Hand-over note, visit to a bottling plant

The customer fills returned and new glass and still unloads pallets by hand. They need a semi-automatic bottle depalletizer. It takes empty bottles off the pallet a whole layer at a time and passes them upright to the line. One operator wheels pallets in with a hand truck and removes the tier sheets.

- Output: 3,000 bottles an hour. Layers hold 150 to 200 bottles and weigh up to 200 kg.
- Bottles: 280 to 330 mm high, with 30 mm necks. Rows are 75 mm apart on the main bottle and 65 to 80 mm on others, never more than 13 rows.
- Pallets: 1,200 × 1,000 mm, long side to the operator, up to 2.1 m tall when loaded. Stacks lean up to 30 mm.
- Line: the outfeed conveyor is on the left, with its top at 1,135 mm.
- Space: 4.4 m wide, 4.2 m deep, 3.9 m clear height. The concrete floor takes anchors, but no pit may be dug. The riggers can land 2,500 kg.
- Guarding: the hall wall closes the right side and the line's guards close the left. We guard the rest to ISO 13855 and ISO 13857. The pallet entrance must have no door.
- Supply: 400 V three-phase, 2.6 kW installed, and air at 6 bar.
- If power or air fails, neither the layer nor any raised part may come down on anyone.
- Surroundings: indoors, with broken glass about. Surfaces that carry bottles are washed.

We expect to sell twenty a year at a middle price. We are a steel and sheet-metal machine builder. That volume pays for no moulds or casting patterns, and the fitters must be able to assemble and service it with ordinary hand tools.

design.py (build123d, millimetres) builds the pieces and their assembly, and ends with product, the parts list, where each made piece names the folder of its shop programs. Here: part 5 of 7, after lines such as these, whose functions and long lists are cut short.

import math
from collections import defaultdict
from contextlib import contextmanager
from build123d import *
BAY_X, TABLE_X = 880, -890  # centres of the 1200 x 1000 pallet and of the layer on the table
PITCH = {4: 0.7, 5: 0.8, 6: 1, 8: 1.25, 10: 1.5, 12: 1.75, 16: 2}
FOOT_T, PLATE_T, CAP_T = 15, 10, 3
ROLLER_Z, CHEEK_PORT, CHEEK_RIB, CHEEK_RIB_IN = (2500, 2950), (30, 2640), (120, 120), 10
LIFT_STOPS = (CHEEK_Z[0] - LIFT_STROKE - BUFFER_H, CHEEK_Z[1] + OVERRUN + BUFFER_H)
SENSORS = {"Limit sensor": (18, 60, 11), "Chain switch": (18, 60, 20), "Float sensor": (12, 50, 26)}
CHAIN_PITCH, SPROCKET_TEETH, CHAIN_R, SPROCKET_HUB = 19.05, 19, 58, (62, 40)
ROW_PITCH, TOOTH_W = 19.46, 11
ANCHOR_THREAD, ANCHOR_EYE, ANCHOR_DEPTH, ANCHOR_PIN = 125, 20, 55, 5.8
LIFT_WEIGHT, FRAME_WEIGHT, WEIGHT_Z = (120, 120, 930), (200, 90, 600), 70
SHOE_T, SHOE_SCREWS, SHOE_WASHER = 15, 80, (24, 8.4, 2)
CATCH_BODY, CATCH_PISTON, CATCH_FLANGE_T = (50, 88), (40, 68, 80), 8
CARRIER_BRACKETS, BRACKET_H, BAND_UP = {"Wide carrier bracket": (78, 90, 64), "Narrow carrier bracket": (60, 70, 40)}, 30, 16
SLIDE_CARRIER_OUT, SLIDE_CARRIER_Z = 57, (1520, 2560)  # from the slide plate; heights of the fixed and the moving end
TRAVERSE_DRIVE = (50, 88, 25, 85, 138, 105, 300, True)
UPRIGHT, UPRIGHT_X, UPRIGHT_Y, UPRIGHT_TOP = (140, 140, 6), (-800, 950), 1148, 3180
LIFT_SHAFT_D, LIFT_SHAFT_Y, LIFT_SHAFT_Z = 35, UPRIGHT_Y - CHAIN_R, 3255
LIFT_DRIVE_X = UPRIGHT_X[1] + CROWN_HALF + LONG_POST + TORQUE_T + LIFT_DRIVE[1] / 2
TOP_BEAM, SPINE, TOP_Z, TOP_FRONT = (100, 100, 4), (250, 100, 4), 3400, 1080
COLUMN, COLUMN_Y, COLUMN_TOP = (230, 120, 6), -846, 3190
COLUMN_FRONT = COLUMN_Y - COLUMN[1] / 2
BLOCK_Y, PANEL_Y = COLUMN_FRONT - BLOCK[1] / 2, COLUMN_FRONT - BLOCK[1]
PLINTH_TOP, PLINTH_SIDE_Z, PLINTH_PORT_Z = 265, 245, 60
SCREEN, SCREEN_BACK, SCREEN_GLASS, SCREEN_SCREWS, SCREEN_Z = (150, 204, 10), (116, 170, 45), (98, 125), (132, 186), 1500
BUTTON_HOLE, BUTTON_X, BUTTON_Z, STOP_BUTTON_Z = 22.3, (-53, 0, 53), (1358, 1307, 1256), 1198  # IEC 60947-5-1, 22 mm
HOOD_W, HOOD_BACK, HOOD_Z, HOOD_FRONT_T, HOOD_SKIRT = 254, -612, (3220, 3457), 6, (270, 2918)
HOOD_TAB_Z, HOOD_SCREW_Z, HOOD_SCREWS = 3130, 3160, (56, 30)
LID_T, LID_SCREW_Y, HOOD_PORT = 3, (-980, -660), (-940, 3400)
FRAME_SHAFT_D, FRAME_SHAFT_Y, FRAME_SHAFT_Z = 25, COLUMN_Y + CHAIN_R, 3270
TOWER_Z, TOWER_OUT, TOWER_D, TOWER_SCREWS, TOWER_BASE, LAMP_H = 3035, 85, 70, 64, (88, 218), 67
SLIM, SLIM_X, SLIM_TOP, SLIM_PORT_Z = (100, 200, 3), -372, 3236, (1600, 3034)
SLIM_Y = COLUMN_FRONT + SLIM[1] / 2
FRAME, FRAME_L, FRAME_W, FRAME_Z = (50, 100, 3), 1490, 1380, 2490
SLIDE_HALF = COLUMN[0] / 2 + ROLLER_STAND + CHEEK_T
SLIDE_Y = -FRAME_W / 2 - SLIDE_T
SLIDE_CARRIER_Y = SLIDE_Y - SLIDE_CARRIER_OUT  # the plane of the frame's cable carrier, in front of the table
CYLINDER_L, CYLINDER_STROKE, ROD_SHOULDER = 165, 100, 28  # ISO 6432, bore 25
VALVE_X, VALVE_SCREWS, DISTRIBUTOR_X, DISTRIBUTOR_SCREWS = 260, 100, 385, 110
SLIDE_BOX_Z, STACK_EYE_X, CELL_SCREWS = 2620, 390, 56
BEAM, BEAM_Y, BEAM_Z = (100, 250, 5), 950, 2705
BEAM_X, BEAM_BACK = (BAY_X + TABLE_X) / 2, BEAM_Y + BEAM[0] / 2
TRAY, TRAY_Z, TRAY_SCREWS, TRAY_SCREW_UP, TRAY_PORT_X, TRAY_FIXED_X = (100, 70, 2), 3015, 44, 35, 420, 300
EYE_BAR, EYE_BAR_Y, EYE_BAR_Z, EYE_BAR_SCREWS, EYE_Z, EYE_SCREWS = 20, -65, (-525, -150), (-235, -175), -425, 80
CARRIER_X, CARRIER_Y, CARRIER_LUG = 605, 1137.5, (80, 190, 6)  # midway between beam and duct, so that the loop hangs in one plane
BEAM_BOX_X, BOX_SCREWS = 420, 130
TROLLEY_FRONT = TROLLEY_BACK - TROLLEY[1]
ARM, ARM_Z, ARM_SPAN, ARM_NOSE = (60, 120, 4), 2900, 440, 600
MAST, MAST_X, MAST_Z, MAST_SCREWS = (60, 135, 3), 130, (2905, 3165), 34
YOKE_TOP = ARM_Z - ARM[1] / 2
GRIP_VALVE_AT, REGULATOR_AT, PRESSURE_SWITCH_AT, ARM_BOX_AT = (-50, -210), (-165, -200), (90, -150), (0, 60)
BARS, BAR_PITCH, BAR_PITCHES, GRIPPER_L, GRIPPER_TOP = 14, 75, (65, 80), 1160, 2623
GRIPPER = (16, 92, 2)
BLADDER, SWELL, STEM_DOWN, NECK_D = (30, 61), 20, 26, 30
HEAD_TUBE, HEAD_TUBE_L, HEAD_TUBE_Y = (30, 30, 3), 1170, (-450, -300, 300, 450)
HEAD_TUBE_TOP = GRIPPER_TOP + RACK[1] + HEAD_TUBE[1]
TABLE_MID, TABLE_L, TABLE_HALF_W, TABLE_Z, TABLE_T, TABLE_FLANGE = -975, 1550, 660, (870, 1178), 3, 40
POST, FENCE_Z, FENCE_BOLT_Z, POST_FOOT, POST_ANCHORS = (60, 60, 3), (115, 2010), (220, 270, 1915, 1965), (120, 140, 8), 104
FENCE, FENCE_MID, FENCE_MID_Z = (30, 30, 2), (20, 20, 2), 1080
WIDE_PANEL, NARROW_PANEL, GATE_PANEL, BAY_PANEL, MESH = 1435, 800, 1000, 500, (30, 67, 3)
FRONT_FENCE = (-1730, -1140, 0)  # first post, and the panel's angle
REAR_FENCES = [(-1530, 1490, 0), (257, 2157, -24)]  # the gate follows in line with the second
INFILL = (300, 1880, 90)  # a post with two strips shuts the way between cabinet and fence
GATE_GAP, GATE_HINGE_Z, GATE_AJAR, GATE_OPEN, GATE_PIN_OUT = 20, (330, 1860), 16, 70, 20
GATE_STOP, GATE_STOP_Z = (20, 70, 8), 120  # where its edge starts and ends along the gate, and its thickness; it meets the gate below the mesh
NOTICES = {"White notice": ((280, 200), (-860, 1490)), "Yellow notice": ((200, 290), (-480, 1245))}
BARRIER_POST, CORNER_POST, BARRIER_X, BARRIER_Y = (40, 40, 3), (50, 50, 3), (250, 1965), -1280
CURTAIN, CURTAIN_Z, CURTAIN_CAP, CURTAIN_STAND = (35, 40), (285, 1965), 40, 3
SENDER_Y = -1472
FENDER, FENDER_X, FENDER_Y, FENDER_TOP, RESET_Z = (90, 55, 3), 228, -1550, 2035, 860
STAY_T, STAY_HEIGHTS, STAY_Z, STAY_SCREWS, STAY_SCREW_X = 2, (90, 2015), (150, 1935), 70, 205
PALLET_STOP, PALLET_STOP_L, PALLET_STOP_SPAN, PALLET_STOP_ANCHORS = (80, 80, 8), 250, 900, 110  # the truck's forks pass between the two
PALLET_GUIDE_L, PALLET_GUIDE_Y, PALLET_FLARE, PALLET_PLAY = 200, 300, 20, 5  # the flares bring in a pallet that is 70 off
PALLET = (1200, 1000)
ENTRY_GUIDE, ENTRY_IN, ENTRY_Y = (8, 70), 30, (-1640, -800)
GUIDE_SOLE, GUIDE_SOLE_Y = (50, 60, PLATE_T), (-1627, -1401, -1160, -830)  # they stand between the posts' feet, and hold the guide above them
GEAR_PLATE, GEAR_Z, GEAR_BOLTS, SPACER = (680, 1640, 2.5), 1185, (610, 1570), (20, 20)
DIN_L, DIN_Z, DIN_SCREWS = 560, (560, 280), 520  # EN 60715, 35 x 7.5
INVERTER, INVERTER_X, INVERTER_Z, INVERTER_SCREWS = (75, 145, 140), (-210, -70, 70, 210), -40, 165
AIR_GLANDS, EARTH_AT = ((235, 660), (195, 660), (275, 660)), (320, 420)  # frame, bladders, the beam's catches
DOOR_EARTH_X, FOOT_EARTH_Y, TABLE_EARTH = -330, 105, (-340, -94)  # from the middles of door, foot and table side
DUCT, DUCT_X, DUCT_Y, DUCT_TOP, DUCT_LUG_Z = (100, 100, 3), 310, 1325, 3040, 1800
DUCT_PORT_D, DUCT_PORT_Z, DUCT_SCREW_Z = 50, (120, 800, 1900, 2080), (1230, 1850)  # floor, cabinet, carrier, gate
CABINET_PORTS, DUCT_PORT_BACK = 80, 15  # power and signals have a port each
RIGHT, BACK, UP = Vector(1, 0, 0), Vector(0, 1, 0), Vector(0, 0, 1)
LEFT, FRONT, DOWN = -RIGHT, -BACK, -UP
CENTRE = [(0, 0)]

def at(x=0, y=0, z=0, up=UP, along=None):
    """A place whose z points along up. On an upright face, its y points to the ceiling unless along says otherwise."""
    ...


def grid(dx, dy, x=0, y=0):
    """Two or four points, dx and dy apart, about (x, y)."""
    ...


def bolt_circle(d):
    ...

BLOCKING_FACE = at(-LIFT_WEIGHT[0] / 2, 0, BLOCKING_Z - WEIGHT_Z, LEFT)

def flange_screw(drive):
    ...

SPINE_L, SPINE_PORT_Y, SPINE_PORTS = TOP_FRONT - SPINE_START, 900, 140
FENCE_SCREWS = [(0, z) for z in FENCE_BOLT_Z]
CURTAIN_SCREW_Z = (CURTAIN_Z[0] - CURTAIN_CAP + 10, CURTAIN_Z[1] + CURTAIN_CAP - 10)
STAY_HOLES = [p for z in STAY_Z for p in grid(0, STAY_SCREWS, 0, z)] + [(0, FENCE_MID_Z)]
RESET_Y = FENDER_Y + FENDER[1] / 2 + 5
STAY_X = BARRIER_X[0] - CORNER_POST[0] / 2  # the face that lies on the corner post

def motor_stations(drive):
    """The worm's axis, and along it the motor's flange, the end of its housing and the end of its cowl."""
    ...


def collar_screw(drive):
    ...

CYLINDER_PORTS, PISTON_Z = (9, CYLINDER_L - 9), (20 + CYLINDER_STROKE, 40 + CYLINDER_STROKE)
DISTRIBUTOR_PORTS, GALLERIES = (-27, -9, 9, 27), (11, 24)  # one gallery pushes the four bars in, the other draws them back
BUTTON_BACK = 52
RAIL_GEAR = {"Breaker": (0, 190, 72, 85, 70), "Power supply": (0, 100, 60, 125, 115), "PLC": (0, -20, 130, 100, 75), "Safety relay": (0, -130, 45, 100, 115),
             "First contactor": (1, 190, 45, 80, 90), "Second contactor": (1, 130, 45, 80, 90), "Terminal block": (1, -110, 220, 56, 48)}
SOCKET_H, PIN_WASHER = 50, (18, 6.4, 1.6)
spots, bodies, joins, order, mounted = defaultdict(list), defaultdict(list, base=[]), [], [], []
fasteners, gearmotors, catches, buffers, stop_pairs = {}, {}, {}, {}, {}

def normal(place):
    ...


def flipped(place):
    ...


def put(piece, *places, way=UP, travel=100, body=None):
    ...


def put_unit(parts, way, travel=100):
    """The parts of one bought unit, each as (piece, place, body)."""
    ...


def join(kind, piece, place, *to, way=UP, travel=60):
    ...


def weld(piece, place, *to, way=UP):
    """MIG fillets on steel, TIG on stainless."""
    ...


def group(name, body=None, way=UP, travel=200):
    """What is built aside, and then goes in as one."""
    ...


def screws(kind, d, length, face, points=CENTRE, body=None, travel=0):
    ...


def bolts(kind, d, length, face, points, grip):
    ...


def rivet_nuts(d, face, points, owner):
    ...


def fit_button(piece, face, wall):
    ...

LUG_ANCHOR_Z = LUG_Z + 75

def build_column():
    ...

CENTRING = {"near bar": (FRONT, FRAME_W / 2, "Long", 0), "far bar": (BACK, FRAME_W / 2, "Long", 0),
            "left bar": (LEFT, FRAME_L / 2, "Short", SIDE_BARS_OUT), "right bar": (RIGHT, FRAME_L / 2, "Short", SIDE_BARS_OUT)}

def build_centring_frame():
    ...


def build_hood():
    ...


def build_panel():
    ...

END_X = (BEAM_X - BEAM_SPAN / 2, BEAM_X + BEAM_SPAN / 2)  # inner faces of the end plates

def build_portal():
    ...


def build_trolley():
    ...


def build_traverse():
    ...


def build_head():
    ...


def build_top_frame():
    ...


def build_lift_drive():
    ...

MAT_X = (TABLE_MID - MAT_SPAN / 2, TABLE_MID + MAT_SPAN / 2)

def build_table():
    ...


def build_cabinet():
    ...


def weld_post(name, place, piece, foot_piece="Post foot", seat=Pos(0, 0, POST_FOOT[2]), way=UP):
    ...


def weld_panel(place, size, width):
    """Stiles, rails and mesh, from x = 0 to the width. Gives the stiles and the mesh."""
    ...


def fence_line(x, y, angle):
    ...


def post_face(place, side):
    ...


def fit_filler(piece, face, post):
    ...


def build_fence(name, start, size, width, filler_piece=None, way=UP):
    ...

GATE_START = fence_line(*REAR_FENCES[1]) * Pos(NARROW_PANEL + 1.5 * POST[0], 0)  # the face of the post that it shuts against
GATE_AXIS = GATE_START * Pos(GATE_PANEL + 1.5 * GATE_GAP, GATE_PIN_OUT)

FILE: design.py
def build_gate(shutting_post):
    swung = GATE_AXIS * Rot(0, 0, -GATE_AJAR)
    post = weld_post("gate post", GATE_START * Pos(GATE_PANEL + 2 * GATE_GAP + POST[0] / 2, 0), "Fence post")
    # The upper hinge's switch is screwed to its bracket after welding and coating
    (low, high), away = GATE_HINGE_Z, -Plane(GATE_AXIS).x_dir
    weld("Hinge pin", GATE_AXIS * Pos(0, 0, low), post, way=away)
    stop = weld("Gate stop", GATE_AXIS * Pos(0, 0, GATE_STOP_Z), post, way=Plane(GATE_AXIS).y_dir)
    switch, _ = put_unit([("Switch hinge body", GATE_AXIS * Pos(0, 0, high), None), ("Switch hinge pin", swung * Pos(0, 0, high), "gate")], away, 60)
    joins.append([switch, post, "weld"])
    with group("gate", "gate"):
        stiles, _ = weld_panel(swung * Pos(-GATE_PANEL - GATE_GAP / 2, FENCE[1] / 2 - GATE_PIN_OUT), "Gate", GATE_PANEL)
        for piece, z in zip(("Hinge socket", "Switch hinge socket"), GATE_HINGE_Z):
            weld(piece, swung * Pos(0, 0, z), stiles[1], way=Plane(swung).x_dir)
    order[-1] = {"put": ["@gate"], "path": [[0, 0, 55], [round(400 * v, 1) for v in Plane(GATE_AXIS).y_dir]]}  # lowered on to its pins
    put("Pin washer", swung * Pos(0, 0, high + SOCKET_H), travel=20, body="gate")
    screws("Cap screw", 6, 12, swung * Pos(0, 0, high + SOCKET_H + PIN_WASHER[2]), body="gate")
    rivet_nuts(6, GATE_START * at(up=RIGHT), FENCE_SCREWS[-2:], shutting_post)
    catch = GATE_START * at(z=sum(FENCE_BOLT_Z[-2:]) / 2, up=RIGHT)
    stop_pairs["gate shut"], stop_pairs["gate open"] = [stiles[0], put("Gate catch", catch, way=normal(catch))], [stiles[1], stop]
    screws("Cap screw", 6, 12, GATE_START * at(3, up=RIGHT), FENCE_SCREWS[-2:])


def fit_curtain(face, owner):
    """Sender or receiver, turned in its caps toward the other."""
    middle = CURTAIN_STAND + CURTAIN[1] / 2
    turn = math.degrees(math.atan2(BARRIER_Y - SENDER_Y, BARRIER_X[1] - BARRIER_POST[0] / 2 - STAY_X - 2 * middle))
    points = [(0, z) for z in CURTAIN_SCREW_Z]
    rivet_nuts(5, face, points, owner)
    caps = [face * Pos(0, CURTAIN_Z[0]) * Rot(0, 0, 180), face * Pos(0, CURTAIN_Z[1])]
    put_unit([("Light curtain", face * Pos(0, CURTAIN_Z[0], middle) * Rot(0, turn, 0), None), *[("Curtain cap", cap, None) for cap in caps]], normal(face))
    screws("Cap screw", 5, 12, face * Pos(0, 0, 3), points)


def build_entrance():
    post = weld_post("corner post", at(BARRIER_X[0], BARRIER_Y), "Corner post")
    start = fence_line(BARRIER_X[0], BARRIER_Y + CORNER_POST[1] / 2, 90)
    rivet_nuts(6, start * at(up=RIGHT), FENCE_SCREWS, post)
    with group("bay panel", way=RIGHT):
        weld_panel(start, "Bay", BAY_PANEL)
    screws("Cap screw", 6, 12, start * at(FENCE[2], up=RIGHT), FENCE_SCREWS, travel=50)
    face = at(STAY_X, BARRIER_Y, 0, LEFT)
    rivet_nuts(6, face, STAY_HOLES, post)
    stay = put("Fender stay", face, way=FRONT, travel=250)
    screws("Button screw", 6, 12, face * Pos(0, 0, STAY_T), STAY_HOLES)
    weld_post("fender", at(FENDER_X, FENDER_Y + FENDER[1] / 2), "Fender", "Fender foot", at(0, -FENDER[1] / 2, 0, BACK), FRONT)
    bolts("Button screw", 6, 16, at(STAY_SCREW_X, FENDER_Y, 0, FRONT), STAY_HOLES, FENDER[2] + STAY_T)
    fit_button("Blue button", at(FENDER_X - FENDER[0] / 2, RESET_Y, RESET_Z, LEFT), FENDER[2])
    fit_curtain(at(STAY_X, SENDER_Y, 0, RIGHT), stay)
    post = weld_post("receiver post", at(BARRIER_X[1], BARRIER_Y, along=LEFT), "Barrier post")
    fit_curtain(at(BARRIER_X[1] - BARRIER_POST[0] / 2, BARRIER_Y, 0, LEFT), post)


def build_pallet_place():
    """The guides set the pallet along the traverse, and the stops set it square and in depth."""
    flare = math.radians(PALLET_FLARE)
    for side in (LEFT, RIGHT):
        mounted.append(put("Pallet stop", at(BAY_X + side.X * PALLET_STOP_SPAN / 2, PALLET[1] / 2, 0, RIGHT)))
        knee = Vector(BAY_X + side.X * (PALLET[0] / 2 + PALLET_PLAY), PALLET_GUIDE_Y)
        for run, out in ((BACK, side), (FRONT * math.cos(flare) + side * math.sin(flare), side * math.cos(flare) + BACK * math.sin(flare))):
            mounted.append(put("Pallet guide", at(*(knee + run * PALLET_GUIDE_L / 2), out.cross(UP), out)))
    x = BAY_X - PALLET[0] / 2 + ENTRY_IN
    with group("entry guide", way=RIGHT):
        soles = put("Guide sole", *[at(x, y) for y in GUIDE_SOLE_Y])
        weld("Entry guide", at(x, ENTRY_Y[0], GUIDE_SOLE[2]), *soles)
    mounted.extend(soles)


def build_guards():
    mesh, _ = build_fence("front fence", FRONT_FENCE, "Wide", WIDE_PANEL, "Column filler", FRONT)
    for piece, (_, (x, z)) in NOTICES.items():
        join("glue", piece, at(x, FRONT_FENCE[1] + FENCE[1] / 2, z, FRONT), mesh, way=FRONT)
    mesh, _ = build_fence("rear fence 1", REAR_FENCES[0], "Narrow", NARROW_PANEL, "Cabinet filler")
    _, post = build_fence("rear fence 2", REAR_FENCES[1], "Narrow", NARROW_PANEL)
    stop_pairs["door open"] = ["Cabinet door-1", mesh]
    build_gate(post)
    with group("infill", travel=FENCE_Z[1]):
        post = weld_post("infill post", fence_line(*INFILL), "Fence post")
        for side in (LEFT, RIGHT):
            fit_filler("Filler strip", post_face(fence_line(*INFILL), side), post)


def build():
    build_column()
    build_centring_frame()
    build_hood()
    build_panel()
    build_portal()
    build_trolley()
    build_traverse()
    build_head()
    build_lift_drive()
    build_top_frame()
    build_table()
    build_cabinet()
    build_guards()
    build_entrance()
    build_pallet_place()


def copies(piece, shape):
    return [place * shape for place in spots[piece]]


# ---------------------------------------------------------------- chains, cables and hoses
cables = []
POWER, SIGNAL, AIR, CARRIER, CONDUIT = "#3b3f42 plastic", "#6d7174 plastic", "#c9b48a plastic", "black plastic", "#d5d8da plastic"
EARTH = "#7fa32b plastic"
LANE = 11.5  # between the cables of a bundle


def on(body, *points, lane=None):
    """Corners of a route on one body. The nine lanes of a bundle stay apart along x, y and z."""
    shift = Vector() if lane is None else Vector(lane // 3 - 1, lane % 3 - 1, (lane // 3 + lane) % 3 - 1) * LANE
    return [(body, Vector(p) + shift) for p in points]


def station(body, point, way):
    return [body, [round(v, 1) for v in point], [round(v, 3) for v in way]]


def lay(d, finish, route, radius=None):
    """A cable along the corners of a route, which it takes at 3.5 diameters."""
    route = [corner for k, corner in enumerate(route) if k == 0 or (corner[1] - route[k - 1][1]).length > 1]
    legs = [b - a for (_, a), (_, b) in zip(route, route[1:])]
    through = [station(*route[0], legs[0].normalized())]
    for (body, corner), before, after in zip(route[1:], legs, legs[1:]):
        reach = min((radius or 3.5 * d) * math.tan(math.radians(before.get_angle(after)) / 2), 0.49 * before.length, 0.49 * after.length)
        through += [station(body, corner + leg.normalized() * s * reach, leg.normalized()) for leg, s in ((before, -1), (after, 1))[reach < 1:]]
    cables.append({"d": d, "finish": finish, "through": through + [station(*route[-1], legs[-1].normalized())]})


def lead_in(body, face, length=45):
    """The last, straight stretch into a gland or plug."""
    return on(body, (face * Pos(0, 0, length)).position, face.position)


def lead_out(body, face, length=45):
    return lead_in(body, face, length)[::-1]


def motor_gland(name, side):
    place, drive, body = gearmotors[name]
    return lead_in(body, place * at(motor_stations(drive)[1] + 85, drive[0] + drive[4] / 2 + 15, 42 * side.Z, side), 90)


def encoder_plug(name, side):
    place, drive, body = gearmotors[name]
    return lead_in(body, place * at(motor_stations(drive)[2] + 80, drive[0], side.Z * drive[4] / 2, side), 70)


def sensor_plug(body, k, piece="Limit sensor"):
    _, length, out = SENSORS[piece]
    return lead_in(body, flipped(spots[piece][k] * Pos(0, 0, out - length)), 32)


def earth_lug(k, side, body="base"):
    """Studs in order: upright, table, cabinet, door."""
    return lead_in(body, spots["Earth stud"][k] * at(5 * side.X, 5 * side.Y, 9, side), 30)


def box_gland(body, k, u, side=FRONT):
    x, y = (u, 40 * side.Y) if side.Y else (55 * side.X, u)
    return lead_out(body, spots["Junction box"][k] * at(x, y, 30, side), 60)


def catch_port(name, side):
    """One of the two mouths of a catch's tee."""
    face, body = catches[name]
    return lead_in(body, face * at(CATCH_BODY[0] / 2 + 7, 8 * side.Y, CATCH_BODY[1] - 20, side))


def catch_switch(name):
    face, body = catches[name]
    return lead_in(body, face * at(-CATCH_BODY[0] / 2 - 5, 0, CATCH_BODY[1] - 35, LEFT))


def gear_terminal(name, x, side=FRONT, high=30):
    return spots[name][0] * at(x, side.Y * RAIL_GEAR[name][3] / 2, high, side)


def inverter_terminal(k, side, y=0):
    return spots["Inverter"][k] * at(side.X * INVERTER[1] / 2, y, 90, side)


def hang_chain(x, strands, shaft_y, shaft_z, out, shaft, load, weight, weight_length):
    """A 12B roller chain of one or two strands as its rows of plates."""
    near, far = shaft_y + out.Y * CHAIN_R, shaft_y - out.Y * CHAIN_R
    for u in (x + (k - strands / 2) * ROW_PITCH for k in range(strands + 1)):
        cables.append({"d": 8, "finish": "blackened steel", "through": [
            station(load, (u, near, LUG_ANCHOR_Z + ANCHOR_EYE), UP), station("base", (u, near, shaft_z), UP),
            station(shaft, (u, shaft_y, shaft_z + CHAIN_R), -out), station("base", (u, far, shaft_z), DOWN),
            station(weight, (u, far, WEIGHT_Z + weight_length + ANCHOR_THREAD - ANCHOR_DEPTH + ANCHOR_EYE), DOWN)]})


# The ways that bundles share
DUCT_MID = (DUCT_X, DUCT_Y + DUCT_PORT_BACK)
POWER_PORT, SIGNAL_PORT = DUCT_PORT_Z[1] - CABINET_PORTS / 2, DUCT_PORT_Z[1] + CABINET_PORTS / 2
OVER_SHAFT = (LIFT_SHAFT_Z + TOP_Z - SPINE[1] / 2) / 2 + 8
COLUMN_WAY = (0, BLOCK_Y + 15)
LOOP_Z, LOOP_R, TRAY_BEND_X, SLIM_LOOP_Z = 1285, 147, -1130, 1280  # each loop is long enough for its whole stroke


def to_duct(z, lane):
    """From the gear plate into the duct; power keeps to the duct's rear, signals to its front."""
    y = DUCT_MID[1] + (10 if z == POWER_PORT else -32)
    return on("base", (140, DUCT_MID[1] + 30, z), (215, DUCT_MID[1], z), (DUCT_X + 10, DUCT_MID[1], z), (DUCT_X + 10, y, z + 130), lane=lane)


def power(k, lane):
    return lead_out("base", inverter_terminal(k, LEFT), 90) + to_duct(POWER_PORT, lane)


def signal(name, x, lane):
    """Down the gear plate's free side."""
    return lead_out("base", gear_terminal(name, x)) + on("base", (165, 1370, DIN_Z[1] + GEAR_Z - 110 if name == "Terminal block" else 1620),
                                                         (165, 1400, SIGNAL_PORT + 130), lane=lane) + to_duct(SIGNAL_PORT, lane)[1:]


def feedback(k, lane):
    return lead_out("base", inverter_terminal(k, LEFT, 25), 70) + to_duct(SIGNAL_PORT, lane)


def air(k, lane):
    """Hoses 1 and 3, to the frame and the beam's catches, come from the dump valve; hose 2, to the bladders, from the oil-free branch ahead of it."""
    outlet = spots["Air service unit"][0] * at(52, -22, 42, FRONT) if k == 2 else spots["Dump valve"][0] * at(15 * (2 - k), -42, 30, FRONT)
    return lead_out("base", outlet, 50 if k == 2 else 20) + lead_in("base", spots["Cable gland"][k] * Pos(0, 0, -60), 140) + to_duct(POWER_PORT, lane)


def duct_top(lane, dy=0):
    return on("base", (DUCT_X + 10, DUCT_Y + dy, DUCT_TOP + 40), (DUCT_X + 10, DUCT_Y + dy, OVER_SHAFT), lane=lane)


def through_spine(x, lane):
    return on("base", (x, SPINE_PORT_Y, OVER_SHAFT - 30), (x, SPINE_PORT_Y, TOP_Z), (x, HOOD_BACK - 200, TOP_Z), lane=lane)


def to_spine(x, lane, dy):
    return duct_top(lane, dy) + on("base", (DUCT_X - 50, SPINE_PORT_Y + 120, OVER_SHAFT), (DUCT_X - 50, SPINE_PORT_Y, OVER_SHAFT - 30), lane=lane) + through_spine(x, lane)


def out_of_hood(x, lane):
    return on("base", (x, HOOD_PORT[0], TOP_Z), (-HOOD_W / 2 - 70, *HOOD_PORT), lane=lane)


def down_column(z, lane):
    return on("base", (-70, COLUMN_WAY[1], TOP_Z), (-70, COLUMN_WAY[1], z), lane=lane)


def from_top_box(k, lane):
    """Out of the box's side and up into the spine, above the trolley's carrier."""
    return box_gland("base", 3, 8 * k - 8, LEFT) + through_spine(-70, lane)


def hanging_loop(dy):
    y = CARRIER_Y + dy
    return on("base", (DUCT_X, y, DUCT_LUG_Z - 4), (DUCT_X, y, LOOP_Z), (CARRIER_X, y, LOOP_Z)) + on("beam", (CARRIER_X, y, BEAM_Z - 4))


def tray_loop(dy):
    y, low, top = BEAM_Y + dy, TRAY_Z + TRAY[2] + BAND_UP, MAST_Z[1] + BAND_UP
    return on("beam", (TRAY_FIXED_X + 20, y, low), (TRAY_BEND_X, y, low), (TRAY_BEND_X, y, top)) + on("trolley", (TABLE_X + MAST_X + 20, y, top))


def slim_loop(dy):
    fixed, moving, y, (low, high) = SLIM_X + SLIM[0] / 2 + BAND_UP, -SLIDE_HALF - BAND_UP, SLIDE_CARRIER_Y + dy, SLIDE_CARRIER_Z
    return on("base", (fixed, y, low + 20), (fixed, y, SLIM_LOOP_Z), (moving, y, SLIM_LOOP_Z)) + on("centring frame", (moving, y, high + 20))


def to_beam(dy):
    loop = hanging_loop(dy)
    x, z = DUCT_X + 0.7 * dy, DUCT_PORT_Z[2]
    port = on("base", (x, DUCT_Y, z - 110), (x, DUCT_Y, z), (x, loop[0][1].Y, z))
    return port + loop + on("beam", (CARRIER_X, CARRIER_Y + dy, BEAM_Z + 90 + dy))


def along_beam(x, dy, dz):
    y, z = BEAM_BACK + CHEEK_PORT[0] + dy, CHEEK_PORT[1] + dz
    return on("beam", (BEAM_BOX_X + math.copysign(130, x - BEAM_BOX_X), y, z), (x, y, z))


def to_arm(dy):
    loop = tray_loop(dy)
    x, y, z = loop[-1][1]
    rise = on("beam", (TRAY_PORT_X, BEAM_BACK + 40 + dy, TRAY_Z - 75), (TRAY_PORT_X, y, TRAY_Z - 75), (TRAY_PORT_X, y, loop[0][1].Z))
    return rise + loop + on("trolley", (x + 50, y, z), (x + 50 + dy, TROLLEY_FRONT - 60, z), (TABLE_X + ARM_SPAN / 2 + dy, 560, ARM_Z + ARM[1] / 2 + 10),
                            (TABLE_X + ARM_SPAN / 2 + dy, 220, ARM_Z + ARM[1] / 2 + 10))


def to_slide(dy):
    """Out under the hood, behind the strap into the slim upright, and down it to the slide's carrier."""
    loop, (low, high) = slim_loop(dy), SLIM_PORT_Z
    x, y, _ = loop[0][1]
    return on("base", (-90, BLOCK_Y + 25 + dy, HOOD_TAB_Z - 15), (-245 + dy, BLOCK_Y + 25 + dy, HOOD_TAB_Z - 15), (-245 + dy, SLIM_Y + dy, high),
              (SLIM_X, SLIM_Y + dy, high), (SLIM_X, SLIM_Y + dy, low), (x + 16, SLIM_Y + dy, low), (x, y, low - 15)) + loop


def under_frame(body, offset):
    """From the near left corner, below the rails, to the middle of a bar's rail."""
    left, right = (x for x, _ in grid(FRAME_L - FRAME[0] + 2 * offset, 0, BAY_X))
    near, far = (y for _, y in grid(0, FRAME_W - FRAME[0] + 2 * offset))
    corners = {"near bar": [], "right bar": [(right, near)], "left bar": [(left, near)], "far bar": [(left, near), (left, far)]}[body]
    return [(x, y, FRAME_Z - FRAME[1] / 2 - 4) for x, y in corners]


def lay_cabinet_wiring():
    gland, switch = spots["Cable gland"][0], spots["Main switch"][0]
    floor = (gland * Pos(0, 0, 130)).position
    lay(12, POWER, on("base", (floor.X - 250, floor.Y, 6), (floor.X, floor.Y, 6)) + lead_in("base", gland * Pos(0, 0, -45), 175)
        + lead_in("base", switch * at(0, -26, -43, FRONT)))
    relay = lambda x: gear_terminal("Safety relay", x, FRONT, 55)
    coil, mirror_contact = (lambda name, side: gear_terminal(name, -15, side, 55)), (lambda name, side: gear_terminal(name, 15, side, 55))
    links = [(switch * at(0, 26, -43, BACK), gear_terminal("Breaker", 20, BACK), 8),
             (gear_terminal("Breaker", 10), gear_terminal("First contactor", 0, BACK), 8),
             (gear_terminal("Breaker", -25), gear_terminal("Power supply", 15), 5),
             (gear_terminal("Power supply", 0, BACK), gear_terminal("PLC", 40, BACK), 5),
             (gear_terminal("PLC", -40, BACK), gear_terminal("Safety relay", 0, BACK), 5),
             (relay(16), coil("First contactor", BACK), 3),
             (relay(8), coil("Second contactor", BACK), 3),
             (relay(0), mirror_contact("First contactor", BACK), 3),
             (mirror_contact("First contactor", FRONT), mirror_contact("Second contactor", FRONT), 3),
             (mirror_contact("Second contactor", BACK), relay(-8), 3),
             (relay(-16), gear_terminal("Terminal block", -30, BACK), 5),
             (gear_terminal("PLC", -40), gear_terminal("Terminal block", 0, BACK), 8)]
    links += [(gear_terminal("Second contactor", 0), inverter_terminal(k, RIGHT), 6) for k in range(4)]
    links += [(gear_terminal("Terminal block", 100), inverter_terminal(k, RIGHT, 25), 4) for k in range(4)]
    for start, end, d in links:
        lay(d, POWER if d > 5 else SIGNAL, lead_out("base", start, 7 * d) + lead_in("base", end, 7 * d))
    out, into = lead_out("base", gear_terminal("First contactor", 0), 40), lead_in("base", gear_terminal("Second contactor", 0, BACK), 40)
    between = (out[0][1].X + into[0][1].X) / 2
    lay(6, POWER, out + on("base", (between, out[1][1].Y, out[1][1].Z), (between, into[0][1].Y, into[0][1].Z)) + into)
    dump, start = spots["Dump valve"][0], lead_out("base", gear_terminal("Safety relay", 14), 70)
    through = lead_in("base", spots["Cable gland"][4] * Pos(0, 0, -90), 145)[::-1]
    clear = on("base", (start[1][1].X, through[0][1].Y, start[1][1].Z), (through[0][1].X, through[0][1].Y, start[1][1].Z))
    lay(5, SIGNAL, start + clear + through + lead_in("base", dump * at(15, 30, 55, BACK), 25))
    lay(8, AIR, lead_out("base", spots["Air service unit"][0] * at(52, -22, 20, FRONT), 50) + lead_in("base", dump * at(30, 0, 20, RIGHT), 42))
    terminal, fan = gear_terminal("Terminal block", 80), spots["Filter fan"][0] * at(30, 61, -50, BACK)
    lay(5, SIGNAL, lead_out("base", terminal, 60) + on("base", (fan.position.X, fan.position.Y, terminal.position.Z - 60)) + lead_in("base", fan))
    resistor = spots["Brake resistor"][0] * at(-60, 30, 15, BACK)
    lay(6, POWER, lead_out("base", inverter_terminal(0, LEFT, -25), 60) + lead_in("base", resistor, 90))
    inlet = spots["Air service unit"][0] * at(-52, -22, 30, FRONT)
    lay(12, AIR, on("base", (floor.X - 250, inlet.position.Y, 6), (inlet.position.X, inlet.position.Y, 6), inlet.position))
    lay(4, EARTH, lead_out("base", switch * at(-18, -26, -20, FRONT), 30) + earth_lug(2, FRONT))
    stud = earth_lug(2, FRONT)[::-1]
    lay(4, EARTH, stud + on("base", (stud[-1][1].X, stud[-1][1].Y, GEAR_Z + DIN_Z[1] - 130)) + lead_in("base", gear_terminal("Terminal block", 100), 100))
    lay(4, EARTH, earth_lug(2, RIGHT)[::-1] + on("base", (stud[0][1].X + 30, stud[0][1].Y + 25, EARTH_AT[1] - 220)) + earth_lug(3, FRONT, "door"))


def lay_portal_cables():
    along_top = lambda lane: on("base", (LIFT_DRIVE_X - 180, DUCT_Y - 60, OVER_SHAFT + 70), (LIFT_DRIVE_X - 130, TOP_FRONT + 130, TOP_Z + 30), lane=lane)
    lay(12, POWER, power(0, 0) + duct_top(0, 25) + along_top(0) + motor_gland("Lift", UP))
    lay(7, SIGNAL, feedback(0, 2) + duct_top(2, -17) + along_top(2) + on("base", (LIFT_DRIVE_X - 160, 800, TOP_Z - 20)) + encoder_plug("Lift", UP))
    lay(11, SIGNAL, signal("Terminal block", -90, 4) + duct_top(4, -17)[:1] + on("base", (DUCT_X - 60, TOP_FRONT + 60, OVER_SHAFT - 165)) + box_gland("base", 3, 45)[::-1])
    plug_x = sensor_plug("base", 3)[0][1].X
    lay(5, SIGNAL, box_gland("base", 3, 30) + on("base", (DUCT_X, LIFT_SHAFT_Y + 40, OVER_SHAFT - 165), (plug_x, UPRIGHT_Y, OVER_SHAFT - 165)) + sensor_plug("base", 3))
    floor_port = lambda lane: on("base", (*DUCT_MID, DUCT_PORT_Z[1] - 120), (DUCT_X, DUCT_Y, DUCT_PORT_Z[0]), (DUCT_X + 130, DUCT_Y, DUCT_PORT_Z[0]), lane=lane)
    lay(5, SIGNAL, signal("Terminal block", -70, 5)[:-1] + floor_port(5) + on("base", (plug_x, DUCT_Y - 80, DUCT_PORT_Z[0]), (plug_x, DUCT_Y - 80, LIFT_STOPS[0])) + sensor_plug("base", 2))
    lay(5, EARTH, signal("Terminal block", -30, 1)[:-1] + floor_port(1) + on("base", (UPRIGHT_X[1] - 200, DUCT_Y - 60, 40)) + earth_lug(0, LEFT))
    under_tie = [(UPRIGHT_X[1], DUCT_Y - 20, 30), (UPRIGHT_X[1] - 200, DUCT_Y - 20, 3), (UPRIGHT_X[1] - 200, UPRIGHT_Y, 3), (UPRIGHT_X[0] + 280, UPRIGHT_Y, 3),
                 (UPRIGHT_X[0] + 280, 910, 3), (TABLE_MID + TABLE_EARTH[0], 910, 3), (TABLE_MID + TABLE_EARTH[0], TABLE_HALF_W + 12, 60)]
    lay(5, EARTH, earth_lug(0, BACK)[::-1] + on("base", *under_tie) + earth_lug(1, BACK))
    receiver, switch = spots["Curtain cap"][2] * at(CURTAIN[0] / 2, 10, 22, RIGHT), spots["Switch hinge body"][0] * Pos(0, -50)
    conduit = on("base", (DUCT_X + 130, DUCT_Y, DUCT_PORT_Z[3]), (switch.position.X, switch.position.Y, DUCT_PORT_Z[3]), (switch * Pos(0, 0, -40)).position)
    lay(6, SIGNAL, signal("Safety relay", -12, 3) + on("base", (DUCT_X - 20, DUCT_Y, DUCT_PORT_Z[3])) + conduit[:1])
    lay(16, CONDUIT, conduit)
    down = on("base", *[(switch * Pos(0, -y, z)).position for y, z in ((0, -130), (0, 120 - GATE_HINGE_Z[1]), (70, 3 - GATE_HINGE_Z[1]))])
    lay(6, CONDUIT, down + on("base", (BARRIER_X[1] + 60, BARRIER_Y + 140, 3), (BARRIER_X[1] - 42, BARRIER_Y + 100, 40)) + lead_in("base", receiver, 70))
    lay(11, POWER, power(3, 7)[:-1] + floor_port(7) + on("base", (DUCT_X + 170, DUCT_Y - 115, 6), (UPRIGHT_X[0] + 260, DUCT_Y - 115, 6), (UPRIGHT_X[0] + 260, 930, 6),
                                                       (MAT_X[0] + 150, 930, 6)) + motor_gland("Table", UP))

def lay_column_cables():
    lay(11, POWER, power(1, 1) + to_spine(70, 1, 25) + out_of_hood(70, 1) + on("base", (-250, COLUMN_Y, TOP_Z - 25), (-330, -740, TOP_Z - 50), (-370, -610, TOP_Z - 170)) + motor_gland("Frame", UP))
    lay(7, SIGNAL, feedback(1, 0) + to_spine(-70, 0, -17) + out_of_hood(-70, 0) + on("base", (-238, COLUMN_Y, TOP_Z - 12), (-330, -720, TOP_Z - 35), (-385, -460, TOP_Z - 120)) + encoder_plug("Frame", UP))
    screen = spots["Touch screen"][0]
    lay(10, SIGNAL, signal("PLC", 20, 1) + to_spine(-70, 1, -17) + down_column(SCREEN_Z + 260, 1) + lead_in("base", screen * at(0, SCREEN_BACK[1] / 2, -28, BACK), 70))
    buttons = [place for piece in ("Red button", "Green button", "Blue button", "Yellow button", "Selector") for place in spots[piece] if place.position.Z > RESET_Z]
    for k, button in enumerate(sorted(buttons, key=lambda place: (round(place.position.X), place.position.Z))):
        for u in (-2, 2):
            plug, depth = screen * at(10 * k - 40 + u, -SCREEN_BACK[1] / 2, -35, FRONT), 32 - 4 * (k % 3)
            lay(2, SIGNAL, lead_out("base", plug, 14) + on("base", (button.position.X + u, PANEL_Y + BUTTON_BACK + depth, BUTTON_Z[0] + 30))
                + lead_in("base", flipped(button * Pos(u, 0, -BUTTON_BACK)), depth))
    stop = spots["Stop button"][0] * at(-7.5, 0, -40, LEFT)
    lay(6, SIGNAL, signal("Safety relay", 0, 6) + to_spine(-70, 6, -17) + down_column(STOP_BUTTON_Z + 60, 6)[:1] + on("base", (-85, BLOCK_Y + 30, SCREEN_Z + 300))
        + lead_in("base", stop, 75))
    low, high = sensor_plug("base", 0), sensor_plug("base", 1)
    lay(6, SIGNAL, from_top_box(5, 2) + down_column(TOWER_Z + 90, 2) + lead_in("base", flipped(spots["Tower base"][0]), 50))
    lay(5, SIGNAL, from_top_box(4, 8) + down_column(HOOD_TAB_Z + 30, 8) + on("base", (high[0][1].X, COLUMN_FRONT - 20, HOOD_TAB_Z + 30)) + high)
    slot = (COLUMN_FRONT - 6, PLINTH_TOP + 40)
    lay(5, SIGNAL, from_top_box(3, 5) + down_column(slot[1] + 120, 5) + on("base", (-70, *slot), (low[0][1].X, *slot)) + low)
    sender = spots["Curtain cap"][0] * at(-CURTAIN[0] / 2, 10, 22, LEFT)
    reset = flipped(spots["Blue button"][-1] * Pos(0, 0, -BUTTON_BACK))
    to_fender = on("base", (FENDER_X - 60, BARRIER_Y, 3), (FENDER_X - 60, FENDER_Y + 130, 3), (FENDER_X + 32, FENDER_Y + 110, 40), (FENDER_X + 32, FENDER_Y + 32, 90))
    to_sender = on("base", (FENDER_X - 66, BARRIER_Y, 3), (FENDER_X - 66, SENDER_Y + 90, 3), (sender.position.X, SENDER_Y + 90, 3))
    for k, lane, u, tail in ((2, 3, 0, to_sender + lead_in("base", sender, 70)), (1, 7, 10, to_fender + lead_in("base", reset, 25))):
        way_out = on("base", (70, slot[0], slot[1] + u), (SLIDE_HALF + 35 + u, slot[0], slot[1] + u), (SLIDE_HALF + 35 + u, slot[0], 3), (SLIDE_HALF + 15 + u, PANEL_Y - 40, 3))
        lay(5, SIGNAL, from_top_box(k, lane) + down_column(slot[1] + 160, lane) + way_out + tail)


def lay_frame_cables():
    body = "centring frame"
    valve, distributor = spots["Centring valve"][0], spots["Air distributor"][0]
    for dy in (-22, 22):
        lay(18, CARRIER, slim_loop(dy), 56)
    round_plate = lambda z: on(body, (-SLIDE_HALF - 12, SLIDE_Y - 30, z), (-SLIDE_HALF - 12, SLIDE_Y + 26, z))
    lay(8, SIGNAL, from_top_box(0, 4) + down_column(HOOD_Z[0], 4) + to_slide(5) + round_plate(SLIDE_BOX_Z) + box_gland(body, 0, 0, RIGHT)[::-1], 50)
    supply, onward = catch_port("frame catch", FRONT), catch_port("frame catch", BACK)[::-1]
    rise = on(body, (-SLIDE_HALF - BAND_UP, SLIDE_CARRIER_Y - 5, SLIDE_BOX_Z), (supply[0][1].X, supply[0][1].Y, SLIDE_BOX_Z + 50))
    lay(8, AIR, air(1, 8) + to_spine(70, 8, 25) + on("base", (70, BLOCK_Y, TOP_Z)) + to_slide(-5) + rise + supply, 50)
    over = on(body, (90, SLIDE_Y + 26, SLIDE_BOX_Z + 180), (110, SLIDE_Y + 150, SLIDE_BOX_Z + 80), (200, SLIDE_Y + 150, SLIDE_BOX_Z + 50))
    lay(8, AIR, onward + round_plate(SLIDE_BOX_Z + 180) + over + lead_in(body, valve * Pos(-28, 0, 54), 70), 40)
    lay(4, SIGNAL, box_gland(body, 0, 25, RIGHT) + round_plate(SLIDE_BOX_Z + 25)[::-1] + catch_switch("frame catch"))
    lay(5, SIGNAL, box_gland(body, 0, -30, BACK) + sensor_plug(body, 0, "Chain switch"))
    past_gusset = lambda x, z: box_gland(body, 0, x) + on(body, (100, SLIDE_Y + 150, z), (VALVE_X + 25, SLIDE_Y + 150, z))
    lay(5, SIGNAL, past_gusset(-40, SLIDE_BOX_Z - 40) + lead_in(body, valve * at(25, 11, 40, BACK)))
    lay(5, SIGNAL, past_gusset(-47, SLIDE_BOX_Z - 47) + lead_in(body, spots["Stack photocell"][0] * at(-18, 0, 24, LEFT), 35))
    for x, u, z in zip((-13, 2), (-30, 30), GALLERIES):
        lay(6, AIR, lead_out(body, valve * Pos(x, 0, 54), 55 + x) + lead_in(body, distributor * at(u, 15, z, BACK), 125 + x))
    for k, (bar, barrel) in enumerate(zip(CENTRING, spots["Cylinder barrel"])):
        beside = lambda x, z: [(barrel * Pos(x, -FRAME[1] / 2 - 4, u)).position for u in (-PLATE_T - FRAME[0] / 2, z)]
        for j, z in enumerate(CYLINDER_PORTS):
            start = lead_out(body, distributor * at(DISTRIBUTOR_PORTS[k], -30, GALLERIES[j], FRONT), 40)
            lay(6, AIR, start + on(body, *under_frame(bar, 7 * j + 7 * (k % 2) - 7), *beside(-70 - 8 * j, z)) + lead_in(body, barrel * at(-34, 0, z, LEFT), 36 + 8 * j))
        start = box_gland(body, 0, 10 - 12 * k) + on(body, (90, SLIDE_Y + 38, FRAME_Z - FRAME[1] / 2 - 4))
        for z in (50, CYLINDER_L - 50):
            reed = on(body, (barrel * Pos(-45, 30, CYLINDER_L / 2)).position) + lead_in(body, barrel * at(0, 18, z, BACK), 20)
            lay(3, SIGNAL, start + on(body, *under_frame(bar, -16), *beside(-45, CYLINDER_L / 2)) + reed)


def lay_beam_cables():
    for s in (-1, 1):
        lay(18, CARRIER, hanging_loop(33 * s), LOOP_R)
        lay(18, CARRIER, tray_loop(22 * s), 72)
    behind = lambda dy: on("beam", (CARRIER_X - 80, BEAM_BACK + 75, BEAM_Z + 90 + dy), (CARRIER_X - 80, BEAM_BACK + 75, CHEEK_PORT[1] - 40 + dy))
    lay(11, POWER, power(2, 2) + to_beam(-12.5) + behind(-12.5) + along_beam(END_X[0] - 40, 8, -12) + motor_gland("Traverse", DOWN), 100)
    lay(7, SIGNAL, feedback(2, 7) + to_beam(-3.5) + behind(-3.5) + along_beam(END_X[0] - 40, 8, 2) + encoder_plug("Traverse", DOWN), 100)
    lay(10, SIGNAL, signal("Terminal block", -50, 8) + to_beam(5) + box_gland("beam", 1, -35, BACK)[::-1], 100)
    lay(6, AIR, air(3, 5) + to_beam(-21) + catch_port("right catch", BACK), 100)
    onward, left = catch_port("right catch", FRONT)[::-1], catch_port("left catch", BACK)
    lay(6, AIR, onward + on("beam", *[(x, BEAM_BACK + 4, BEAM_Z + 85) for x in (onward[1][1].X - 90, left[0][1].X + 90)]) + left)
    for k, (side, s) in enumerate((("left", 1), ("right", -1))):
        limit, chain, bolt = sensor_plug("beam", 4 + k), sensor_plug("beam", 1 + k, "Chain switch"), catch_switch(side + " catch")
        x, _, z = limit[0][1]
        lay(5, SIGNAL, box_gland("beam", 1, 45 * s) + along_beam(x, -8, 12) + on("beam", (x, BEAM_BACK + 22, z)) + limit)
        lay(5, SIGNAL, box_gland("beam", 1, 37 * s) + along_beam(chain[0][1].X, 0, 9) + chain)
        lay(4, SIGNAL, box_gland("beam", 1, 29 * s) + along_beam(bolt[0][1].X, -8, 0) + bolt)
    eye = spots["Clearance photocell"][0] * at(-31, 0, 40, LEFT)
    lay(5, SIGNAL, box_gland("beam", 1, -20) + along_beam(END_X[1] - 30, 6, -6) + on("beam", (END_X[1] - 30, BEAM_BACK + 30, BEAM_Z + EYE_Z + 90)) + lead_in("beam", eye, 60))


def lay_arm_cables():
    body = "trolley"
    regulator, valve, switch = (spots[piece][0] for piece in ("Grip regulator", "Grip valve", "Pressure switch"))
    lay(9, SIGNAL, box_gland("beam", 1, 0, BACK) + to_arm(-8) + box_gland(body, 2, 30, BACK)[::-1], 60)
    lay(10, AIR, air(2, 6) + to_beam(15) + to_arm(8) + on(body, (TABLE_X - 130, 150, ARM_Z + 150)) + lead_in(body, regulator * at(26, 0, 40, RIGHT), 120), 60)
    lay(10, AIR, lead_out(body, regulator * at(0, -26, 40, FRONT), 15) + lead_in(body, valve * at(-38, 0, 40, LEFT), 15))
    inlet = spots["Inlet fitting"][0] * Pos(0, 0, 16)
    lay(8, AIR, lead_out(body, valve * at(48, 0, 65, RIGHT), 90) + on(body, (TABLE_X + 260, -120, ARM_Z + 220), (inlet.position.X, 0, ARM_Z + 170)) + lead_in("head", inlet, 90), 90)
    lay(6, AIR, lead_out(body, valve * at(20, 25, 30, BACK), 35) + lead_in(body, switch * at(0, 17, 30, BACK), 60))
    lay(5, SIGNAL, box_gland(body, 2, 0) + lead_in(body, valve * at(0, 16, 105, BACK)))
    lay(5, SIGNAL, box_gland(body, 2, 30) + on(body, (switch * Pos(60, 0, 110)).position) + lead_in(body, switch * Pos(0, 0, 68), 42))
    corner = on(body, (TABLE_X - ARM_SPAN / 2 - 60, -60, ARM_Z + 85))
    for k, (end, side) in enumerate((end, side) for end in (FRONT, BACK) for side in (LEFT, RIGHT)):
        plug = sensor_plug(body, k, "Float sensor")
        x = plug[0][1].X
        lay(5, SIGNAL, box_gland(body, 2, 15 * end.Y, side) + on(body, (x, ARM_BOX_AT[1] + 15 * end.Y, ARM_Z + 90), (x, 200 * end.Y, ARM_Z + 20)) + plug)
    eye = spots["Layer photocell"][0] * at(18, 0, 24, RIGHT)
    x, y, z = eye.position
    under_yoke = on(body, (TABLE_X - 280, -200, ARM_Z + 40), (TABLE_X - 300, -240, YOKE_TOP - 70))
    along_tube = on("head", (x + 200, y, HEAD_TUBE_TOP + 12), (x + 50, y, HEAD_TUBE_TOP + 12), (x + 50, y, z + 45))
    lay(5, SIGNAL, box_gland(body, 2, -40) + corner + under_yoke + along_tube + lead_in("head", eye))
    for fitting, bladder in zip(spots["Push in fitting"], spots["Bladder"]):
        start, stem = lead_out("head", fitting * Pos(0, 0, 16)), lead_in("head", bladder * Pos(0, -GRIPPER[1] - STEM_DOWN, GRIPPER_L / 2 + 14), 42)
        x, y, z = start[1][1].X, HEAD_TUBE_Y[-1] + HEAD_TUBE[0] / 2 + 4, HEAD_TUBE_TOP - 12
        along_tube = on("head", (x, y, z + 75), (x - 160, y, z + 75), (x - 220, y, z), (stem[0][1].X, y, z))  # to the bladder that lies the other way round
        lay(6, CARRIER, start + along_tube * (normal(bladder) == LEFT) + stem)


def lay_all():
    for side, x in zip(("left", "right"), UPRIGHT_X):
        hang_chain(x, 2, LIFT_SHAFT_Y, LIFT_SHAFT_Z, FRONT, "lift shaft", "beam", side + " counterweight", LIFT_WEIGHT[2])
    hang_chain(0, 1, FRAME_SHAFT_Y, FRAME_SHAFT_Z, BACK, "frame shaft", "centring frame", "frame counterweight", FRAME_WEIGHT[2])
    lay_cabinet_wiring()
    lay_portal_cables()
    lay_column_cables()
    lay_frame_cables()
    lay_beam_cables()
    lay_arm_cables()


# ---------------------------------------------------------------- materials and finishes
GREY, BLUE, PALE = "#7f8c92 paint", "#0f6aa8 paint", "#c9cfd8 paint"
S235, S355, STAINLESS, C45, BRONZE = "mild steel S235", "structural steel S355", "stainless steel 304", "steel C45", "phosphor bronze"
MADE = {
    (S235, GREY): "Column, Column foot, Plinth block, Cover ring, Splice block, Slim upright, Slim cap, Strap, Hood front, Hood side, Hood back, "
                  "Hood lid, Plinth cover, Lower cover, Panel cover, Upright, Upright foot, Crown cheek, Crown front, Crown cap, Base tie, "
                  "Tie plate, Tie pad, Top beam, Top beam cap, Top pad, Spine, Spine plate, Left brace, Right brace, Box plate, Stop bracket, "
                  "Large torque plate, Small torque plate, Cable duct, Duct foot, Duct lug, Fender, Fender foot, Fender stay, Filler strip, Pallet stop, "
                  "Pallet guide, Column filler, Cabinet filler, Limit lug, Catch rack, Hatch cover, Idler guard, Entry guide, Guide sole",
    (S235, BLUE): "Near rail, Far rail, Side rail, Rail cap, Slide plate, Slide gusset, Roller cheek, Cheek rib, Chain lug, Cylinder cowl, Beam, "
                  "Beam flange, End plate, Drive shelf, Idler lug, Tension lug, Carrier tray, Carrier lug, Trolley plate, Trolley shelf, Arm tube, "
                  "Arm nose, Arm rung, Arm cap, Arm gusset, Valve deck, Carrier mast, Post foot, Fence post, Post cap, Fence stile, Wide fence rail, "
                  "Narrow fence rail, Wide mid rail, Narrow mid rail, Gate fence rail, Gate mid rail, Barrier post, Corner post, Bay fence rail, "
                  "Bay mid rail, Slide rib, Chain switch lug, End lug, Gate stop",
    (S235, PALE): "Cabinet shell, Cabinet end, Cabinet door, Door keeper, Cabinet skid",
    (S235, "zinc steel"): "Long torque post, Short torque post, End washer, Plate spacer, Cylinder plate, Belt block, Yoke, Sensor lug",
    ("galvanised steel DX51D", "zinc steel"): "Gear plate, Hood shim",
    (S235, "dark grey paint"): "Lift counterweight, Frame counterweight, Torque tube",
    (C45, "blackened steel"): "Left lift shaft, Right lift shaft, Frame shaft, Pulley shaft",
    (STAINLESS, "stainless steel"): "Guide rod, Push rod, Hanger rod, Inner head tube, Outer head tube, Bar rack, End clamp, Photocell lug, Table side, Table leg, "
                                    "Leg sole, Stretcher, Cross tube, Bearer, Dead plate, Mat shaft, Shaft stub, Drive stub, Side guide, "
                                    "Long push rod, Dead plate bearer, Dead plate ear",
    ("aluminium 6063-T6", "aluminium"): "Long bar, Short bar, Manifold, Photocell bar",
    ("aluminium 6063-T6", "#8f989c anodised"): "Gripper bar, Outer gripper bar",
    ("aluminium 6063-T6", "black anodised"): "Bladder cheek",
    ("aluminium 5052-H32", "aluminium"): "Nameplate",
    (BRONZE, "bronze"): "Guide bush, Hanger bush",
    ("acetal (POM)", "white plastic"): "Lift shoe, Frame shoe",
    ("HDPE", "white plastic"): "Long face, Short face, Wear strip",
}
TWINS = {"Duct lug": "Carrier lug", "Fender foot": "Post foot", "End lug": "Limit lug"}  # one shape in two colours


def made_pieces():
    folder = lambda name: TWINS.get(name, name).lower().replace(" ", "_")
    pieces = {name: {"folder": folder(name), "material": material, "finish": finish} for (material, finish), names in MADE.items() for name in names.split(", ")}
    for name, (_, _, length) in (("Lift counterweight", LIFT_WEIGHT), ("Frame counterweight", FRAME_WEIGHT)):
        pieces[name]["threads"] = thread(False, 16, 2, at(z=length), ANCHOR_DEPTH + 5) + [t for end in (at(z=length), at(up=DOWN)) for t in thread(False, 8, 1.25, end, 18, grid(SHOE_SCREWS, 0))]
    pieces["Lift counterweight"]["threads"] += thread(False, 12, 1.75, BLOCKING_FACE, 20)
    return pieces


def thread(male, d, pitch, face, depth, points=CENTRE):
    return [{"male": male, "d": d, "pitch": pitch, "from": [round(v, 3) for v in (face * Pos(*p)).position],
             "to": [round(v, 3) for v in (face * Pos(*p, -depth)).position]} for p in points]


def bought(name, material, finish, grams, threads=None):
    return {"bought": name, "material": material, "finish": finish, "grams": grams, **({"threads": threads} if threads else {})}


def gearmotor_pieces(name, drive, title, finish, kilos):
    """kilos: reducer, wheel, housing, stator, rotor, cowl, and where there are any, brake and encoder."""
    d = flange_screw(drive)
    faces = [t for side in (UP, DOWN) for t in thread(False, d, PITCH[d], at(z=side.Z * drive[1] / 2, up=side), 14, bolt_circle(drive[3]))]
    parts = [("reducer", "aluminium A380", finish), ("worm wheel", BRONZE, "blackened steel"), ("motor housing", "aluminium A380", finish), ("stator", S235, "copper"),
             ("rotor", C45, "steel"), ("fan cowl", "steel DC01", finish), ("brake", S235, "zinc steel"), ("encoder", "aluminium A380", "black paint")]
    threads = {"reducer": faces, "worm wheel": thread(False, 6, 1, collar_screw(drive), 8) * (drive != TRAVERSE_DRIVE)}
    return {f"{name} {part}": bought(title, material, look, round(1000 * kg), threads.get(part)) for (part, material, look), kg in zip(parts, kilos)}
